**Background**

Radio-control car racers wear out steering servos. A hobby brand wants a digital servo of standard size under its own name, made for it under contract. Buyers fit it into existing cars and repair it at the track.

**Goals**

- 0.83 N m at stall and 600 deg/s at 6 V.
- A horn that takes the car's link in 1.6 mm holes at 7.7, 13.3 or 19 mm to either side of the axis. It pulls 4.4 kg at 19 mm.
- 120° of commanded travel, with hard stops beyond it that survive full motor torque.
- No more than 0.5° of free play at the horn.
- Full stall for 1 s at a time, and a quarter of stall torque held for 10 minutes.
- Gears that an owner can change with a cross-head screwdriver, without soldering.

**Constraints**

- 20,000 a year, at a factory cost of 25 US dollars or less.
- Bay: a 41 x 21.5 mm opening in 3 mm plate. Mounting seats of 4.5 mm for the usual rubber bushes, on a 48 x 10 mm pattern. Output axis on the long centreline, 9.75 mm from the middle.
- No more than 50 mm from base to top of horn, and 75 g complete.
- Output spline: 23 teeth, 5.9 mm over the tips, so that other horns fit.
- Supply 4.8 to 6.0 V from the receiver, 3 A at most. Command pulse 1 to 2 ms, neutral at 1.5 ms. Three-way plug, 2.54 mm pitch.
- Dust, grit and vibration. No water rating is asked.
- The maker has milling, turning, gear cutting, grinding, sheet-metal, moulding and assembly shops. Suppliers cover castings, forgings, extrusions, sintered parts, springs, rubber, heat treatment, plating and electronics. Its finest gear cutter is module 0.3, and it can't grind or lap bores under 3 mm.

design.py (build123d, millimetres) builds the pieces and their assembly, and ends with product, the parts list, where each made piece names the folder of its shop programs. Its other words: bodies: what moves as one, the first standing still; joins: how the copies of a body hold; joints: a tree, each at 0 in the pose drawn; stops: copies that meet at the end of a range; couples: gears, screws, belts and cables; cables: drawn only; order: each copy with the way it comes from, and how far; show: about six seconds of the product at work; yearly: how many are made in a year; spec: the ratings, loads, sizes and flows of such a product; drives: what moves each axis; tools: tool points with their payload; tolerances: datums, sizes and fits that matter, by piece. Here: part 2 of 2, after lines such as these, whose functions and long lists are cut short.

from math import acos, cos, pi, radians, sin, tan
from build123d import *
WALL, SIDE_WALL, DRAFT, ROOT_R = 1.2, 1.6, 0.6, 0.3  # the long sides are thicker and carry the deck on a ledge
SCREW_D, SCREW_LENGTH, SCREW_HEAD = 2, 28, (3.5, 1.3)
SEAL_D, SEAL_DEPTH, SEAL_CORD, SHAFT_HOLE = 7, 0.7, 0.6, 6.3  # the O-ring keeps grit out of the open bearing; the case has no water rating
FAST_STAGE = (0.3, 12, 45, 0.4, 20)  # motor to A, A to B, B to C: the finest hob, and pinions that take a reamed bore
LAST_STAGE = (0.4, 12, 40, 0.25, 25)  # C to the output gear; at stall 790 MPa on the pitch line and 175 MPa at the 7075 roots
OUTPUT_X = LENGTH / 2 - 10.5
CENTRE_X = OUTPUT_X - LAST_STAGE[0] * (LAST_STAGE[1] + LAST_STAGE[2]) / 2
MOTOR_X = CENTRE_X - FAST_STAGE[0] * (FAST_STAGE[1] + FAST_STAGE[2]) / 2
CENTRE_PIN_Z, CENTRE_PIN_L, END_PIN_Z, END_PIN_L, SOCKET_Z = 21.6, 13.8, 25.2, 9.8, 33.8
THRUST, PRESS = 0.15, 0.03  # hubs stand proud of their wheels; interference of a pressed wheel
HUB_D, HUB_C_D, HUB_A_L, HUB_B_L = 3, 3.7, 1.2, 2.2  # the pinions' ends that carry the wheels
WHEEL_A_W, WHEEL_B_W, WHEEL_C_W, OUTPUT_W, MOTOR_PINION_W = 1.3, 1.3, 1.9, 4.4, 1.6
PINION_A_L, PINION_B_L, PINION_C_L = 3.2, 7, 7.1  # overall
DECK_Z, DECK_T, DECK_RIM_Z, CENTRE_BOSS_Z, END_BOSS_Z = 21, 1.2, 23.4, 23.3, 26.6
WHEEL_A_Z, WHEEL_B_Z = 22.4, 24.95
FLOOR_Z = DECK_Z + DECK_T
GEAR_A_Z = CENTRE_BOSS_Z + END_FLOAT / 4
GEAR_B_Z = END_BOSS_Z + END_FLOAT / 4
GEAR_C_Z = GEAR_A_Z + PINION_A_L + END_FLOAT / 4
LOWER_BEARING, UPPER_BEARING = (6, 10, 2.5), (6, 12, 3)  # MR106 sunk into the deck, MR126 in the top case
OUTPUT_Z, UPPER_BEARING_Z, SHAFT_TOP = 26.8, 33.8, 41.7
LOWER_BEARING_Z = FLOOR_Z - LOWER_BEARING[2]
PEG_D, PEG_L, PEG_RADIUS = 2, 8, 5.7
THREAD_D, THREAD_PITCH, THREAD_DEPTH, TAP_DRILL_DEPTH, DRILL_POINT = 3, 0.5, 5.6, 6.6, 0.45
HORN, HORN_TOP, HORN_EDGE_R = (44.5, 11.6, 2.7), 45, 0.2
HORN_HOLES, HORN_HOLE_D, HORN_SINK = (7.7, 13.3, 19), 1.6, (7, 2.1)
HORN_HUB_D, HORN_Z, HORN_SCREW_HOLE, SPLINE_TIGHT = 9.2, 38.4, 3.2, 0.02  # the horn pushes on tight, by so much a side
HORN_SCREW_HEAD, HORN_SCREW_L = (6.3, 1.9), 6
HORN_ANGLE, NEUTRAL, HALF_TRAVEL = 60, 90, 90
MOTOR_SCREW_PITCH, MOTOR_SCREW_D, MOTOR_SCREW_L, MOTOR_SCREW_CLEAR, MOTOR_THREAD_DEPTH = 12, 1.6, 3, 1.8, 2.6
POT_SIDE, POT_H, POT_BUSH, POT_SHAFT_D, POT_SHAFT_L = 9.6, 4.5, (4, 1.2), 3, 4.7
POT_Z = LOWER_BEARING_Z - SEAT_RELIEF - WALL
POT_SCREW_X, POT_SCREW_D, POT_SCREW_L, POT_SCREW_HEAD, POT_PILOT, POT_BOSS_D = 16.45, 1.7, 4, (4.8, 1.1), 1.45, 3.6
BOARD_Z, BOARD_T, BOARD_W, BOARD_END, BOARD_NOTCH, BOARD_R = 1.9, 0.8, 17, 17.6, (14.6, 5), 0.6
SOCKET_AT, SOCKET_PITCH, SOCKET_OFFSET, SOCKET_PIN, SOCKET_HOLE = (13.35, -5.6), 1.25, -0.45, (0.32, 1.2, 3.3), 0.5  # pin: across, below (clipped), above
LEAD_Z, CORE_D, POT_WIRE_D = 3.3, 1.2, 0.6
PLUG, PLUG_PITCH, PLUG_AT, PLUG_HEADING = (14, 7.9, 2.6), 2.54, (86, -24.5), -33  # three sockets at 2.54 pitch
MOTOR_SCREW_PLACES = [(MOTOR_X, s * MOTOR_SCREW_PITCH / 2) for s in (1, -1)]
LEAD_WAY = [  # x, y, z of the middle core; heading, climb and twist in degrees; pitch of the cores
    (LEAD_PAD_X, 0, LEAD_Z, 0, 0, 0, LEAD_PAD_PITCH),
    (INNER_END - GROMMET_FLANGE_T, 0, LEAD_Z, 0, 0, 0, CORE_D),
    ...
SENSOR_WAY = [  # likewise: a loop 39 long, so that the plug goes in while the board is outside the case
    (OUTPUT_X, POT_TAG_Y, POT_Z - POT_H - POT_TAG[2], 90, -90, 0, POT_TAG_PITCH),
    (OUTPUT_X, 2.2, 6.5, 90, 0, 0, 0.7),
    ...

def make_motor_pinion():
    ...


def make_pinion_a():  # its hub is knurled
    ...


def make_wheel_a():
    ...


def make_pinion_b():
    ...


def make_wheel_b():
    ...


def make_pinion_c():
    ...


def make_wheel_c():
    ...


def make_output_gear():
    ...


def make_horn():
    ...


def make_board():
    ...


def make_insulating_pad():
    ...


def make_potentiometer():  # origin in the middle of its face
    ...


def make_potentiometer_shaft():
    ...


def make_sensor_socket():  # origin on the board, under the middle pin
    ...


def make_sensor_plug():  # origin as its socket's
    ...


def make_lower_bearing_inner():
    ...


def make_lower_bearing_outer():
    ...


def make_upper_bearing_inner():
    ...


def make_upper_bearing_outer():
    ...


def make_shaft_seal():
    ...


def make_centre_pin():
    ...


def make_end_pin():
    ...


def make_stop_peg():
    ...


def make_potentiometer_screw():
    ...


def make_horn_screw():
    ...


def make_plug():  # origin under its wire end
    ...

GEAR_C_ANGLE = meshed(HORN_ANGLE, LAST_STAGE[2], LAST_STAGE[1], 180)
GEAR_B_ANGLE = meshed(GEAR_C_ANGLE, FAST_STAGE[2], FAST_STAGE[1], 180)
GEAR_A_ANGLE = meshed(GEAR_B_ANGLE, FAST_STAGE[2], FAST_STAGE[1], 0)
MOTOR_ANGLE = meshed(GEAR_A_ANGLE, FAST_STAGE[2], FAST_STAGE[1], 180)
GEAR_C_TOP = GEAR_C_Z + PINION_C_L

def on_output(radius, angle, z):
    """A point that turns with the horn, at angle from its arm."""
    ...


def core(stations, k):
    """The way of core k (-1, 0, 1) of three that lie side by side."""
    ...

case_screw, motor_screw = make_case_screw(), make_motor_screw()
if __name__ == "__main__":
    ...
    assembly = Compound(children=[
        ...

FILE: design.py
        *[Location((x, y, FLOOR_Z)) * motor_screw for x, y in MOTOR_SCREW_PLACES],  # Motor screw
        Location((MOTOR_X, 0, FLOOR_Z), (0, 0, MOTOR_ANGLE)) * make_motor_pinion(),  # Motor pinion-1
        Location((CENTRE_X, 0, CENTRE_PIN_Z)) * make_centre_pin(),  # Centre pin-1
        Location((MOTOR_X, 0, END_PIN_Z)) * make_end_pin(),  # End pin-1
        Location((CENTRE_X, 0, GEAR_A_Z), (0, 0, GEAR_A_ANGLE)) * make_pinion_a(),  # Pinion A-1
        Location((CENTRE_X, 0, WHEEL_A_Z), (0, 0, GEAR_A_ANGLE)) * make_wheel_a(),  # Wheel A-1
        Location((MOTOR_X, 0, GEAR_B_Z), (0, 0, GEAR_B_ANGLE)) * make_pinion_b(),  # Pinion B-1
        Location((MOTOR_X, 0, WHEEL_B_Z), (0, 0, GEAR_B_ANGLE)) * make_wheel_b(),  # Wheel B-1
        Location((CENTRE_X, 0, GEAR_C_TOP), (180, 0, -GEAR_C_ANGLE)) * make_pinion_c(),  # Pinion C-1
        Location((CENTRE_X, 0, GEAR_C_TOP - THRUST - WHEEL_C_W), (0, 0, GEAR_C_ANGLE)) * make_wheel_c(),  # Wheel C-1
        Location((OUTPUT_X, 0, OUTPUT_Z), (0, 0, HORN_ANGLE)) * make_output_gear(),  # Output gear-1
        Location(on_output(PEG_RADIUS, -NEUTRAL, OUTPUT_Z + OUTPUT_W - PEG_L)) * make_stop_peg(),  # Stop peg-1
        Location((OUTPUT_X, 0, LOWER_BEARING_Z)) * make_lower_bearing_inner(),  # Lower bearing inner-1
        Location((OUTPUT_X, 0, LOWER_BEARING_Z)) * make_lower_bearing_outer(),  # Lower bearing outer-1
        Location((OUTPUT_X, 0, UPPER_BEARING_Z)) * make_upper_bearing_inner(),  # Upper bearing inner-1
        Location((OUTPUT_X, 0, UPPER_BEARING_Z)) * make_upper_bearing_outer(),  # Upper bearing outer-1
        Location((OUTPUT_X, 0, UPPER_BEARING_Z + UPPER_BEARING[2] + SEAL_DEPTH - SEAL_CORD / 2)) * make_shaft_seal(),  # Shaft seal-1
        Location((OUTPUT_X, 0, HORN_Z), (0, 0, HORN_ANGLE)) * make_horn(),  # Horn-1
        Location((OUTPUT_X, 0, HORN_TOP - HORN_SINK[1])) * make_horn_screw(),  # Horn screw-1
        Location((OUTPUT_X, 0, POT_Z)) * make_potentiometer(),  # Potentiometer-1
        Location((OUTPUT_X, 0, POT_Z), (0, 0, HORN_ANGLE)) * make_potentiometer_shaft(),  # Potentiometer shaft-1
        Location((POT_SCREW_X, 0, POT_Z - POT_H), (180, 0, 0)) * make_potentiometer_screw(),  # Potentiometer screw-1
        Location((MOTOR_X, 0, BOARD_Z + BOARD_T)) * make_insulating_pad(),  # Insulating pad-1
        Location((0, 0, BOARD_Z)) * make_board(),  # Board-1
        Location((*SOCKET_AT, BOARD_Z + BOARD_T)) * make_sensor_socket(),  # Sensor socket-1
        Location((*SOCKET_AT, BOARD_Z + BOARD_T)) * make_sensor_plug(),  # Sensor plug-1
        Location((*PLUG_AT, 0), (0, 0, PLUG_HEADING)) * make_plug(),  # Plug-1
    ])

MOTOR_NAME = "coreless DC motor 17.4 x 18.1, 6 V, 17900 rpm, 8 mNm and 2.6 A at stall, knurled shaft"
POT_NAME = "servo potentiometer 5k linear, 220 deg, 3 mm shaft with a split, flatted end"
LOWER_NAME, UPPER_NAME = "ball bearing MR106 6 x 10 x 2.5, open, C0 218 N", "ball bearing MR126 6 x 12 x 3, open, C0 295 N"
STALL_TORQUE = 0.83
SEAT_POSITION, BORE_BAND = 0.09, [-0.01, 0.01]
TRAVEL = [NEUTRAL - HORN_ANGLE - HALF_TRAVEL, NEUTRAL - HORN_ANGLE + HALF_TRAVEL]
ABOVE, BELOW = [0, 0, 1], [0, 0, -1]


def male_thread(d, pitch, length):
    return [{"male": True, "d": d, "pitch": pitch, "from": [0, 0, 0], "to": [0, 0, -length]}]


def put(*copies, way=ABOVE, travel=30):
    return {"put": list(copies), "from": way, "travel": travel}


product = {
    "name": "Digital RC servo",
    "yearly": 20000,
    "pieces": {
        "Top case": {"folder": "top_case", "material": "PBT-GF30", "finish": "#242426 plastic"},
        "Middle case": {"folder": "middle_case", "material": "aluminium 6063-T6", "finish": "#262628 anodised"},
        "Bottom cover": {"folder": "bottom_cover", "material": "PBT-GF30", "finish": "#242426 plastic"},
        "Gear deck": {"folder": "gear_deck", "material": "PBT-GF30", "finish": "#242426 plastic"},
        "Horn": {"folder": "horn", "material": "PA6-GF30", "finish": "#2c2c2b plastic"},
        "Grommet": {"folder": "grommet", "material": "rubber NBR", "finish": "black rubber"},
        "Label": {"folder": "label", "material": "PET", "finish": "#b8ad72 plastic"},
        "Insulating pad": {"folder": "insulating_pad", "material": "PET", "finish": "white plastic"},
        "Board": {"folder": "board", "material": "FR4", "finish": "green plastic"},
        "Motor pinion": {"folder": "motor_pinion", "material": "brass C360", "finish": "brass"},
        "Pinion A": {"folder": "pinion_a", "material": "case-hardening steel 16MnCr5", "finish": "steel"},
        "Wheel A": {"folder": "wheel_a", "material": "acetal (POM)", "finish": "white plastic"},
        "Pinion B": {"folder": "pinion_b", "material": "case-hardening steel 16MnCr5", "finish": "steel"},
        "Wheel B": {"folder": "wheel_b", "material": "brass C360", "finish": "brass"},
        "Pinion C": {"folder": "pinion_c", "material": "case-hardening steel 16MnCr5", "finish": "steel"},
        "Wheel C": {"folder": "wheel_c", "material": "case-hardening steel 16MnCr5", "finish": "steel"},
        "Output gear": {"folder": "output_gear", "material": "aluminium 7075-T6", "finish": "grey anodised aluminium"},
        "Motor": {"bought": MOTOR_NAME, "material": "steel", "finish": "zinc steel", "grams": 19.5,
                  "threads": [{"male": False, "d": MOTOR_SCREW_D, "pitch": 0.35, "from": [0, y, 0], "to": [0, y, -MOTOR_THREAD_DEPTH]} for _, y in MOTOR_SCREW_PLACES]},
        "Motor rotor": {"bought": MOTOR_NAME, "material": "steel", "finish": "steel", "grams": 0.5},
        "Potentiometer": {"bought": POT_NAME, "material": "PBT-GF30", "finish": "black plastic", "grams": 1.4},
        "Potentiometer shaft": {"bought": POT_NAME, "material": "brass", "finish": "brass", "grams": 0.35},
        "Lower bearing inner": {"bought": LOWER_NAME, "material": "bearing steel 100Cr6", "finish": "steel", "grams": 0.2},
        "Lower bearing outer": {"bought": LOWER_NAME, "material": "bearing steel 100Cr6", "finish": "steel", "grams": 0.4},
        "Upper bearing inner": {"bought": UPPER_NAME, "material": "bearing steel 100Cr6", "finish": "steel", "grams": 0.4},
        "Upper bearing outer": {"bought": UPPER_NAME, "material": "bearing steel 100Cr6", "finish": "steel", "grams": 0.85},
        "Sensor socket": {"bought": "keyed board header 1.25 mm pitch, 3 pins, upright, PicoBlade 53047-0310", "material": "PA6", "finish": "white plastic", "grams": 0.08},
        "Sensor plug": {"bought": "keyed crimp plug 1.25 mm pitch, 3 pins, friction lock, PicoBlade 51021-0300", "material": "PA6", "finish": "white plastic", "grams": 0.07},
        "Shaft seal": {"bought": "ORING 6x0.6", "material": "rubber NBR"},
        "Centre pin": {"bought": "hardened and ground needle roller 2 x 13.8, ISO 3096", "material": "bearing steel 100Cr6", "finish": "steel", "grams": 0.34},
        "End pin": {"bought": "hardened and ground needle roller 2 x 9.8, ISO 3096", "material": "bearing steel 100Cr6", "finish": "steel", "grams": 0.24},
        "Stop peg": {"bought": "grooved pin 2 x 8, DIN 1473, heat-treated alloy steel", "material": "alloy steel 42CrMo4", "finish": "steel", "grams": 0.2},
        "Case screw": {"bought": "thread-forming pan head screw 2 x 28, cross recess", "material": "steel", "finish": "zinc steel", "grams": 0.7, "threads": male_thread(SCREW_D, -0.6, SCREW_LENGTH)},
        "Motor screw": {"bought": "pan head screw M1.6 x 3, cross recess, with thread-locking patch", "material": "steel", "finish": "zinc steel", "grams": 0.1, "threads": male_thread(MOTOR_SCREW_D, 0.35, MOTOR_SCREW_L)},
        "Potentiometer screw": {"bought": "thread-forming washer head screw 1.7 x 4, cross recess", "material": "steel", "finish": "zinc steel", "grams": 0.2, "threads": male_thread(POT_SCREW_D, -0.5, POT_SCREW_L)},
        "Horn screw": {"bought": "binding head screw M3 x 6, cross recess, with thread-locking patch", "material": "steel", "finish": "#5c554f paint", "grams": 0.6, "threads": male_thread(THREAD_D, THREAD_PITCH, HORN_SCREW_L)},
        "Plug": {"bought": "3-pin plug with lead, 2.54 mm pitch, crimped contacts, 6 V 3 A", "material": "PA6", "finish": "black plastic", "grams": 0.6},
    },
    "bodies": {
        "case": ["Middle case-1"],
        "output": ["Output gear-1", "Stop peg-1", "Lower bearing inner-1", "Upper bearing inner-1", "Horn-1", "Horn screw-1", "Potentiometer shaft-1"],
        "gear C": ["Pinion C-1", "Wheel C-1"],
        "gear B": ["Pinion B-1", "Wheel B-1"],
        "gear A": ["Pinion A-1", "Wheel A-1"],
        "rotor": ["Motor rotor-1", "Motor pinion-1"],
    },
    "joins": [
        ["Motor pinion-1", "Motor rotor-1", "press"],
        ["Wheel A-1", "Pinion A-1", "overmould"],
        ["Wheel B-1", "Pinion B-1", "press"],
        ["Wheel C-1", "Pinion C-1", "press"],
        ["Stop peg-1", "Output gear-1", "press"],
        ["Horn-1", "Output gear-1", "press"],
        ["Lower bearing outer-1", "Gear deck-1", "press"],
        ["Upper bearing outer-1", "Top case-1", "press"],
        ["Top case-1", "Gear deck-1", "press"],
        ["Board-1", "Motor-1", "solder"],
        ["Sensor socket-1", "Board-1", "solder"],
        ["Sensor plug-1", "Sensor socket-1", "press"],
        ["Label-1", "Top case-1", "glue"],
    ],
    "joints": [
        {"name": "output", "type": "hinge", "on": "case", "moves": "output", "at": [OUTPUT_X, 0, UPPER_BEARING_Z], "axis": ABOVE, "range": TRAVEL},
        {"name": "gear C", "type": "hinge", "on": "case", "moves": "gear C", "at": [CENTRE_X, 0, GEAR_C_Z], "axis": ABOVE},
        {"name": "gear B", "type": "hinge", "on": "case", "moves": "gear B", "at": [MOTOR_X, 0, GEAR_B_Z], "axis": ABOVE},
        {"name": "gear A", "type": "hinge", "on": "case", "moves": "gear A", "at": [CENTRE_X, 0, GEAR_A_Z], "axis": ABOVE},
        {"name": "rotor", "type": "hinge", "on": "case", "moves": "rotor", "at": [MOTOR_X, 0, DECK_Z], "axis": ABOVE},
    ],
    "stops": [{"joint": "output", "at": end, "between": ["Stop peg-1", "Gear deck-1"]} for end in TRAVEL],
    "couples": [
        {"follows": "gear C", "drive": "output", "ratio": -LAST_STAGE[2] / LAST_STAGE[1], "between": ["Pinion C-1", "Output gear-1"]},
        {"follows": "gear B", "drive": "gear C", "ratio": -FAST_STAGE[2] / FAST_STAGE[1], "between": ["Pinion B-1", "Wheel C-1"]},
        {"follows": "gear A", "drive": "gear B", "ratio": -FAST_STAGE[2] / FAST_STAGE[1], "between": ["Pinion A-1", "Wheel B-1"]},
        {"follows": "rotor", "drive": "gear A", "ratio": -FAST_STAGE[2] / FAST_STAGE[1], "between": ["Motor pinion-1", "Wheel A-1"]},
    ],
    "drives": [{"joint": "output", "by": ["Motor-1", "Motor rotor-1"], "rated": STALL_TORQUE, "peak": STALL_TORQUE, "speed": 600, "brake": False}],  # a servo is rated at stall, and holds about a quarter of that for long
    "tools": [{"on": "Horn-1", "at": on_output(HORN_HOLES[-1], 0, HORN_TOP), "payload_kg": 4.4}],  # the stall pull of 8.5 kg cm at the outer hole
    # Rails: 4.8 to 6 V, 2.6 A at stall, from the receiver on the red and black cores to J1; 4.0 V, 5 mA, from regulator U2.
    # Command: pulses on the blue core to J1.1 and controller U1. Motor: bridge Q1 to Q4, its terminals soldered into M1.
    # U1 is programmed through the pads under the board; its program is not part of this design
    # Overload: U1 works the motor's current out from its duty and the wiper's speed. After 1.5 s of stall (60 K in the winding) it
    # holds a quarter of the duty until the load eases, and its own temperature indicator turns the bridge off at 85 C.
    # Potentiometer: three wires to the keyed socket J2, wiper to U1. There is no brake and no stop button: the receiver's switch cuts the supply.
    "cables": [
        *[{"d": CORE_D, "finish": colour, "through": core(LEAD_WAY, k)} for k, colour in ((-1, "#2f6fc4 plastic"), (0, "#c8323e plastic"), (1, "black plastic"))],
        *[{"d": POT_WIRE_D, "finish": colour, "through": core(SENSOR_WAY, k)} for k, colour in ((-1, "red plastic"), (0, "yellow plastic"), (1, "green plastic"))],
    ],
    "order": [
        put("Middle case-1"),
        {"group": "drive", "steps": [
            put("Gear deck-1"),
            put("Lower bearing inner-1", "Lower bearing outer-1"),
            {"group": "motor", "steps": [put("Motor-1", "Motor rotor-1"), put("Motor pinion-1")]},
            put("@motor", way=BELOW),
            put("Motor screw-1", "Motor screw-2"),
            put("Potentiometer-1", "Potentiometer shaft-1", way=BELOW),  # its wires and their plug are on it
            put("Potentiometer screw-1", way=BELOW)]},
        put("@drive"),
        put("Insulating pad-1", way=BELOW),
        {"group": "amplifier", "steps": [put("Board-1"), put("Sensor socket-1"), put("Sensor plug-1")]},  # plugged under the open case
        put("@amplifier", "Grommet-1", "Plug-1", way=BELOW),  # one with the lead, soldered on the bench; only the motor's two pins are soldered in the case
        put("Centre pin-1", "End pin-1"),
        {"group": "gear A", "steps": [put("Pinion A-1"), put("Wheel A-1", way=BELOW)]},  # the wheel is moulded on
        put("@gear A"),
        {"group": "gear B", "steps": [put("Pinion B-1"), put("Wheel B-1", way=BELOW)]},
        put("@gear B"),
        {"group": "output gear", "steps": [put("Output gear-1"), put("Stop peg-1")]},
        put("@output gear"),
        {"group": "gear C", "steps": [put("Pinion C-1"), put("Wheel C-1")]},
        put("@gear C"),
        {"group": "top", "steps": [put("Top case-1"), put("Shaft seal-1", way=BELOW), put("Upper bearing inner-1", "Upper bearing outer-1", way=BELOW)]},
        put("@top"),
        put("Bottom cover-1", way=BELOW),
        put("Case screw-1", "Case screw-2", "Case screw-3", "Case screw-4", way=BELOW, travel=35),
        put("Label-1"),
        put("Horn-1"),
        put("Horn screw-1"),
    ],
    "tolerances": {  # the moulds are corrected until the seats of pins and motor gauge true to each other; the pinions' bores are gauged after hardening
        "Gear deck": {"features": [{"at": [x, 0, z - WALL / 2], "position": SEAT_POSITION} for x, z in ((CENTRE_X, CENTRE_BOSS_Z), (MOTOR_X, END_BOSS_Z), (MOTOR_X, FLOOR_Z))]},
        "Top case": {"features": [{"at": [x, 0, SOCKET_Z + WALL / 2], "position": SEAT_POSITION} for x in (CENTRE_X, MOTOR_X)]},
        "Pinion B": {"features": [{"at": [0, 0, PINION_B_L - 1], "size": BORE_BAND}]},
        "Pinion C": {"features": [{"at": [0, 0, PINION_C_L - 1], "size": BORE_BAND}, {"at": [HUB_C_D / 2, 0, WHEEL_C_W / 2], "size": "h5"}]},
        "Wheel C": {"features": [{"at": [0, 0, WHEEL_C_W / 2], "size": "H5"}]},
    },
    "show": [
        {"move": {"output": NEUTRAL - HORN_ANGLE}, "seconds": 0.8},
        {"move": {"output": NEUTRAL - HORN_ANGLE + 60}, "seconds": 1.2},
        {"move": {"output": NEUTRAL - HORN_ANGLE - 60}, "seconds": 1.8},
        {"move": {"output": NEUTRAL - HORN_ANGLE + 60}, "seconds": 1},
        {"move": {"output": 0}, "seconds": 1.2},
    ],
    "spec": {"grams": 64, "volts": 6, "loads": [  # stall, and the link's pull at stall on the outermost and the innermost hole
        {"joint": "output", "newton_metres": STALL_TORQUE},
        *[{"on": "Horn-1", "newtons": 1000 * STALL_TORQUE / r, "way": [-sin(radians(HORN_ANGLE)), cos(radians(HORN_ANGLE)), 0], "at": on_output(r, 0, HORN_TOP)} for r in HORN_HOLES[::2]]]},
}
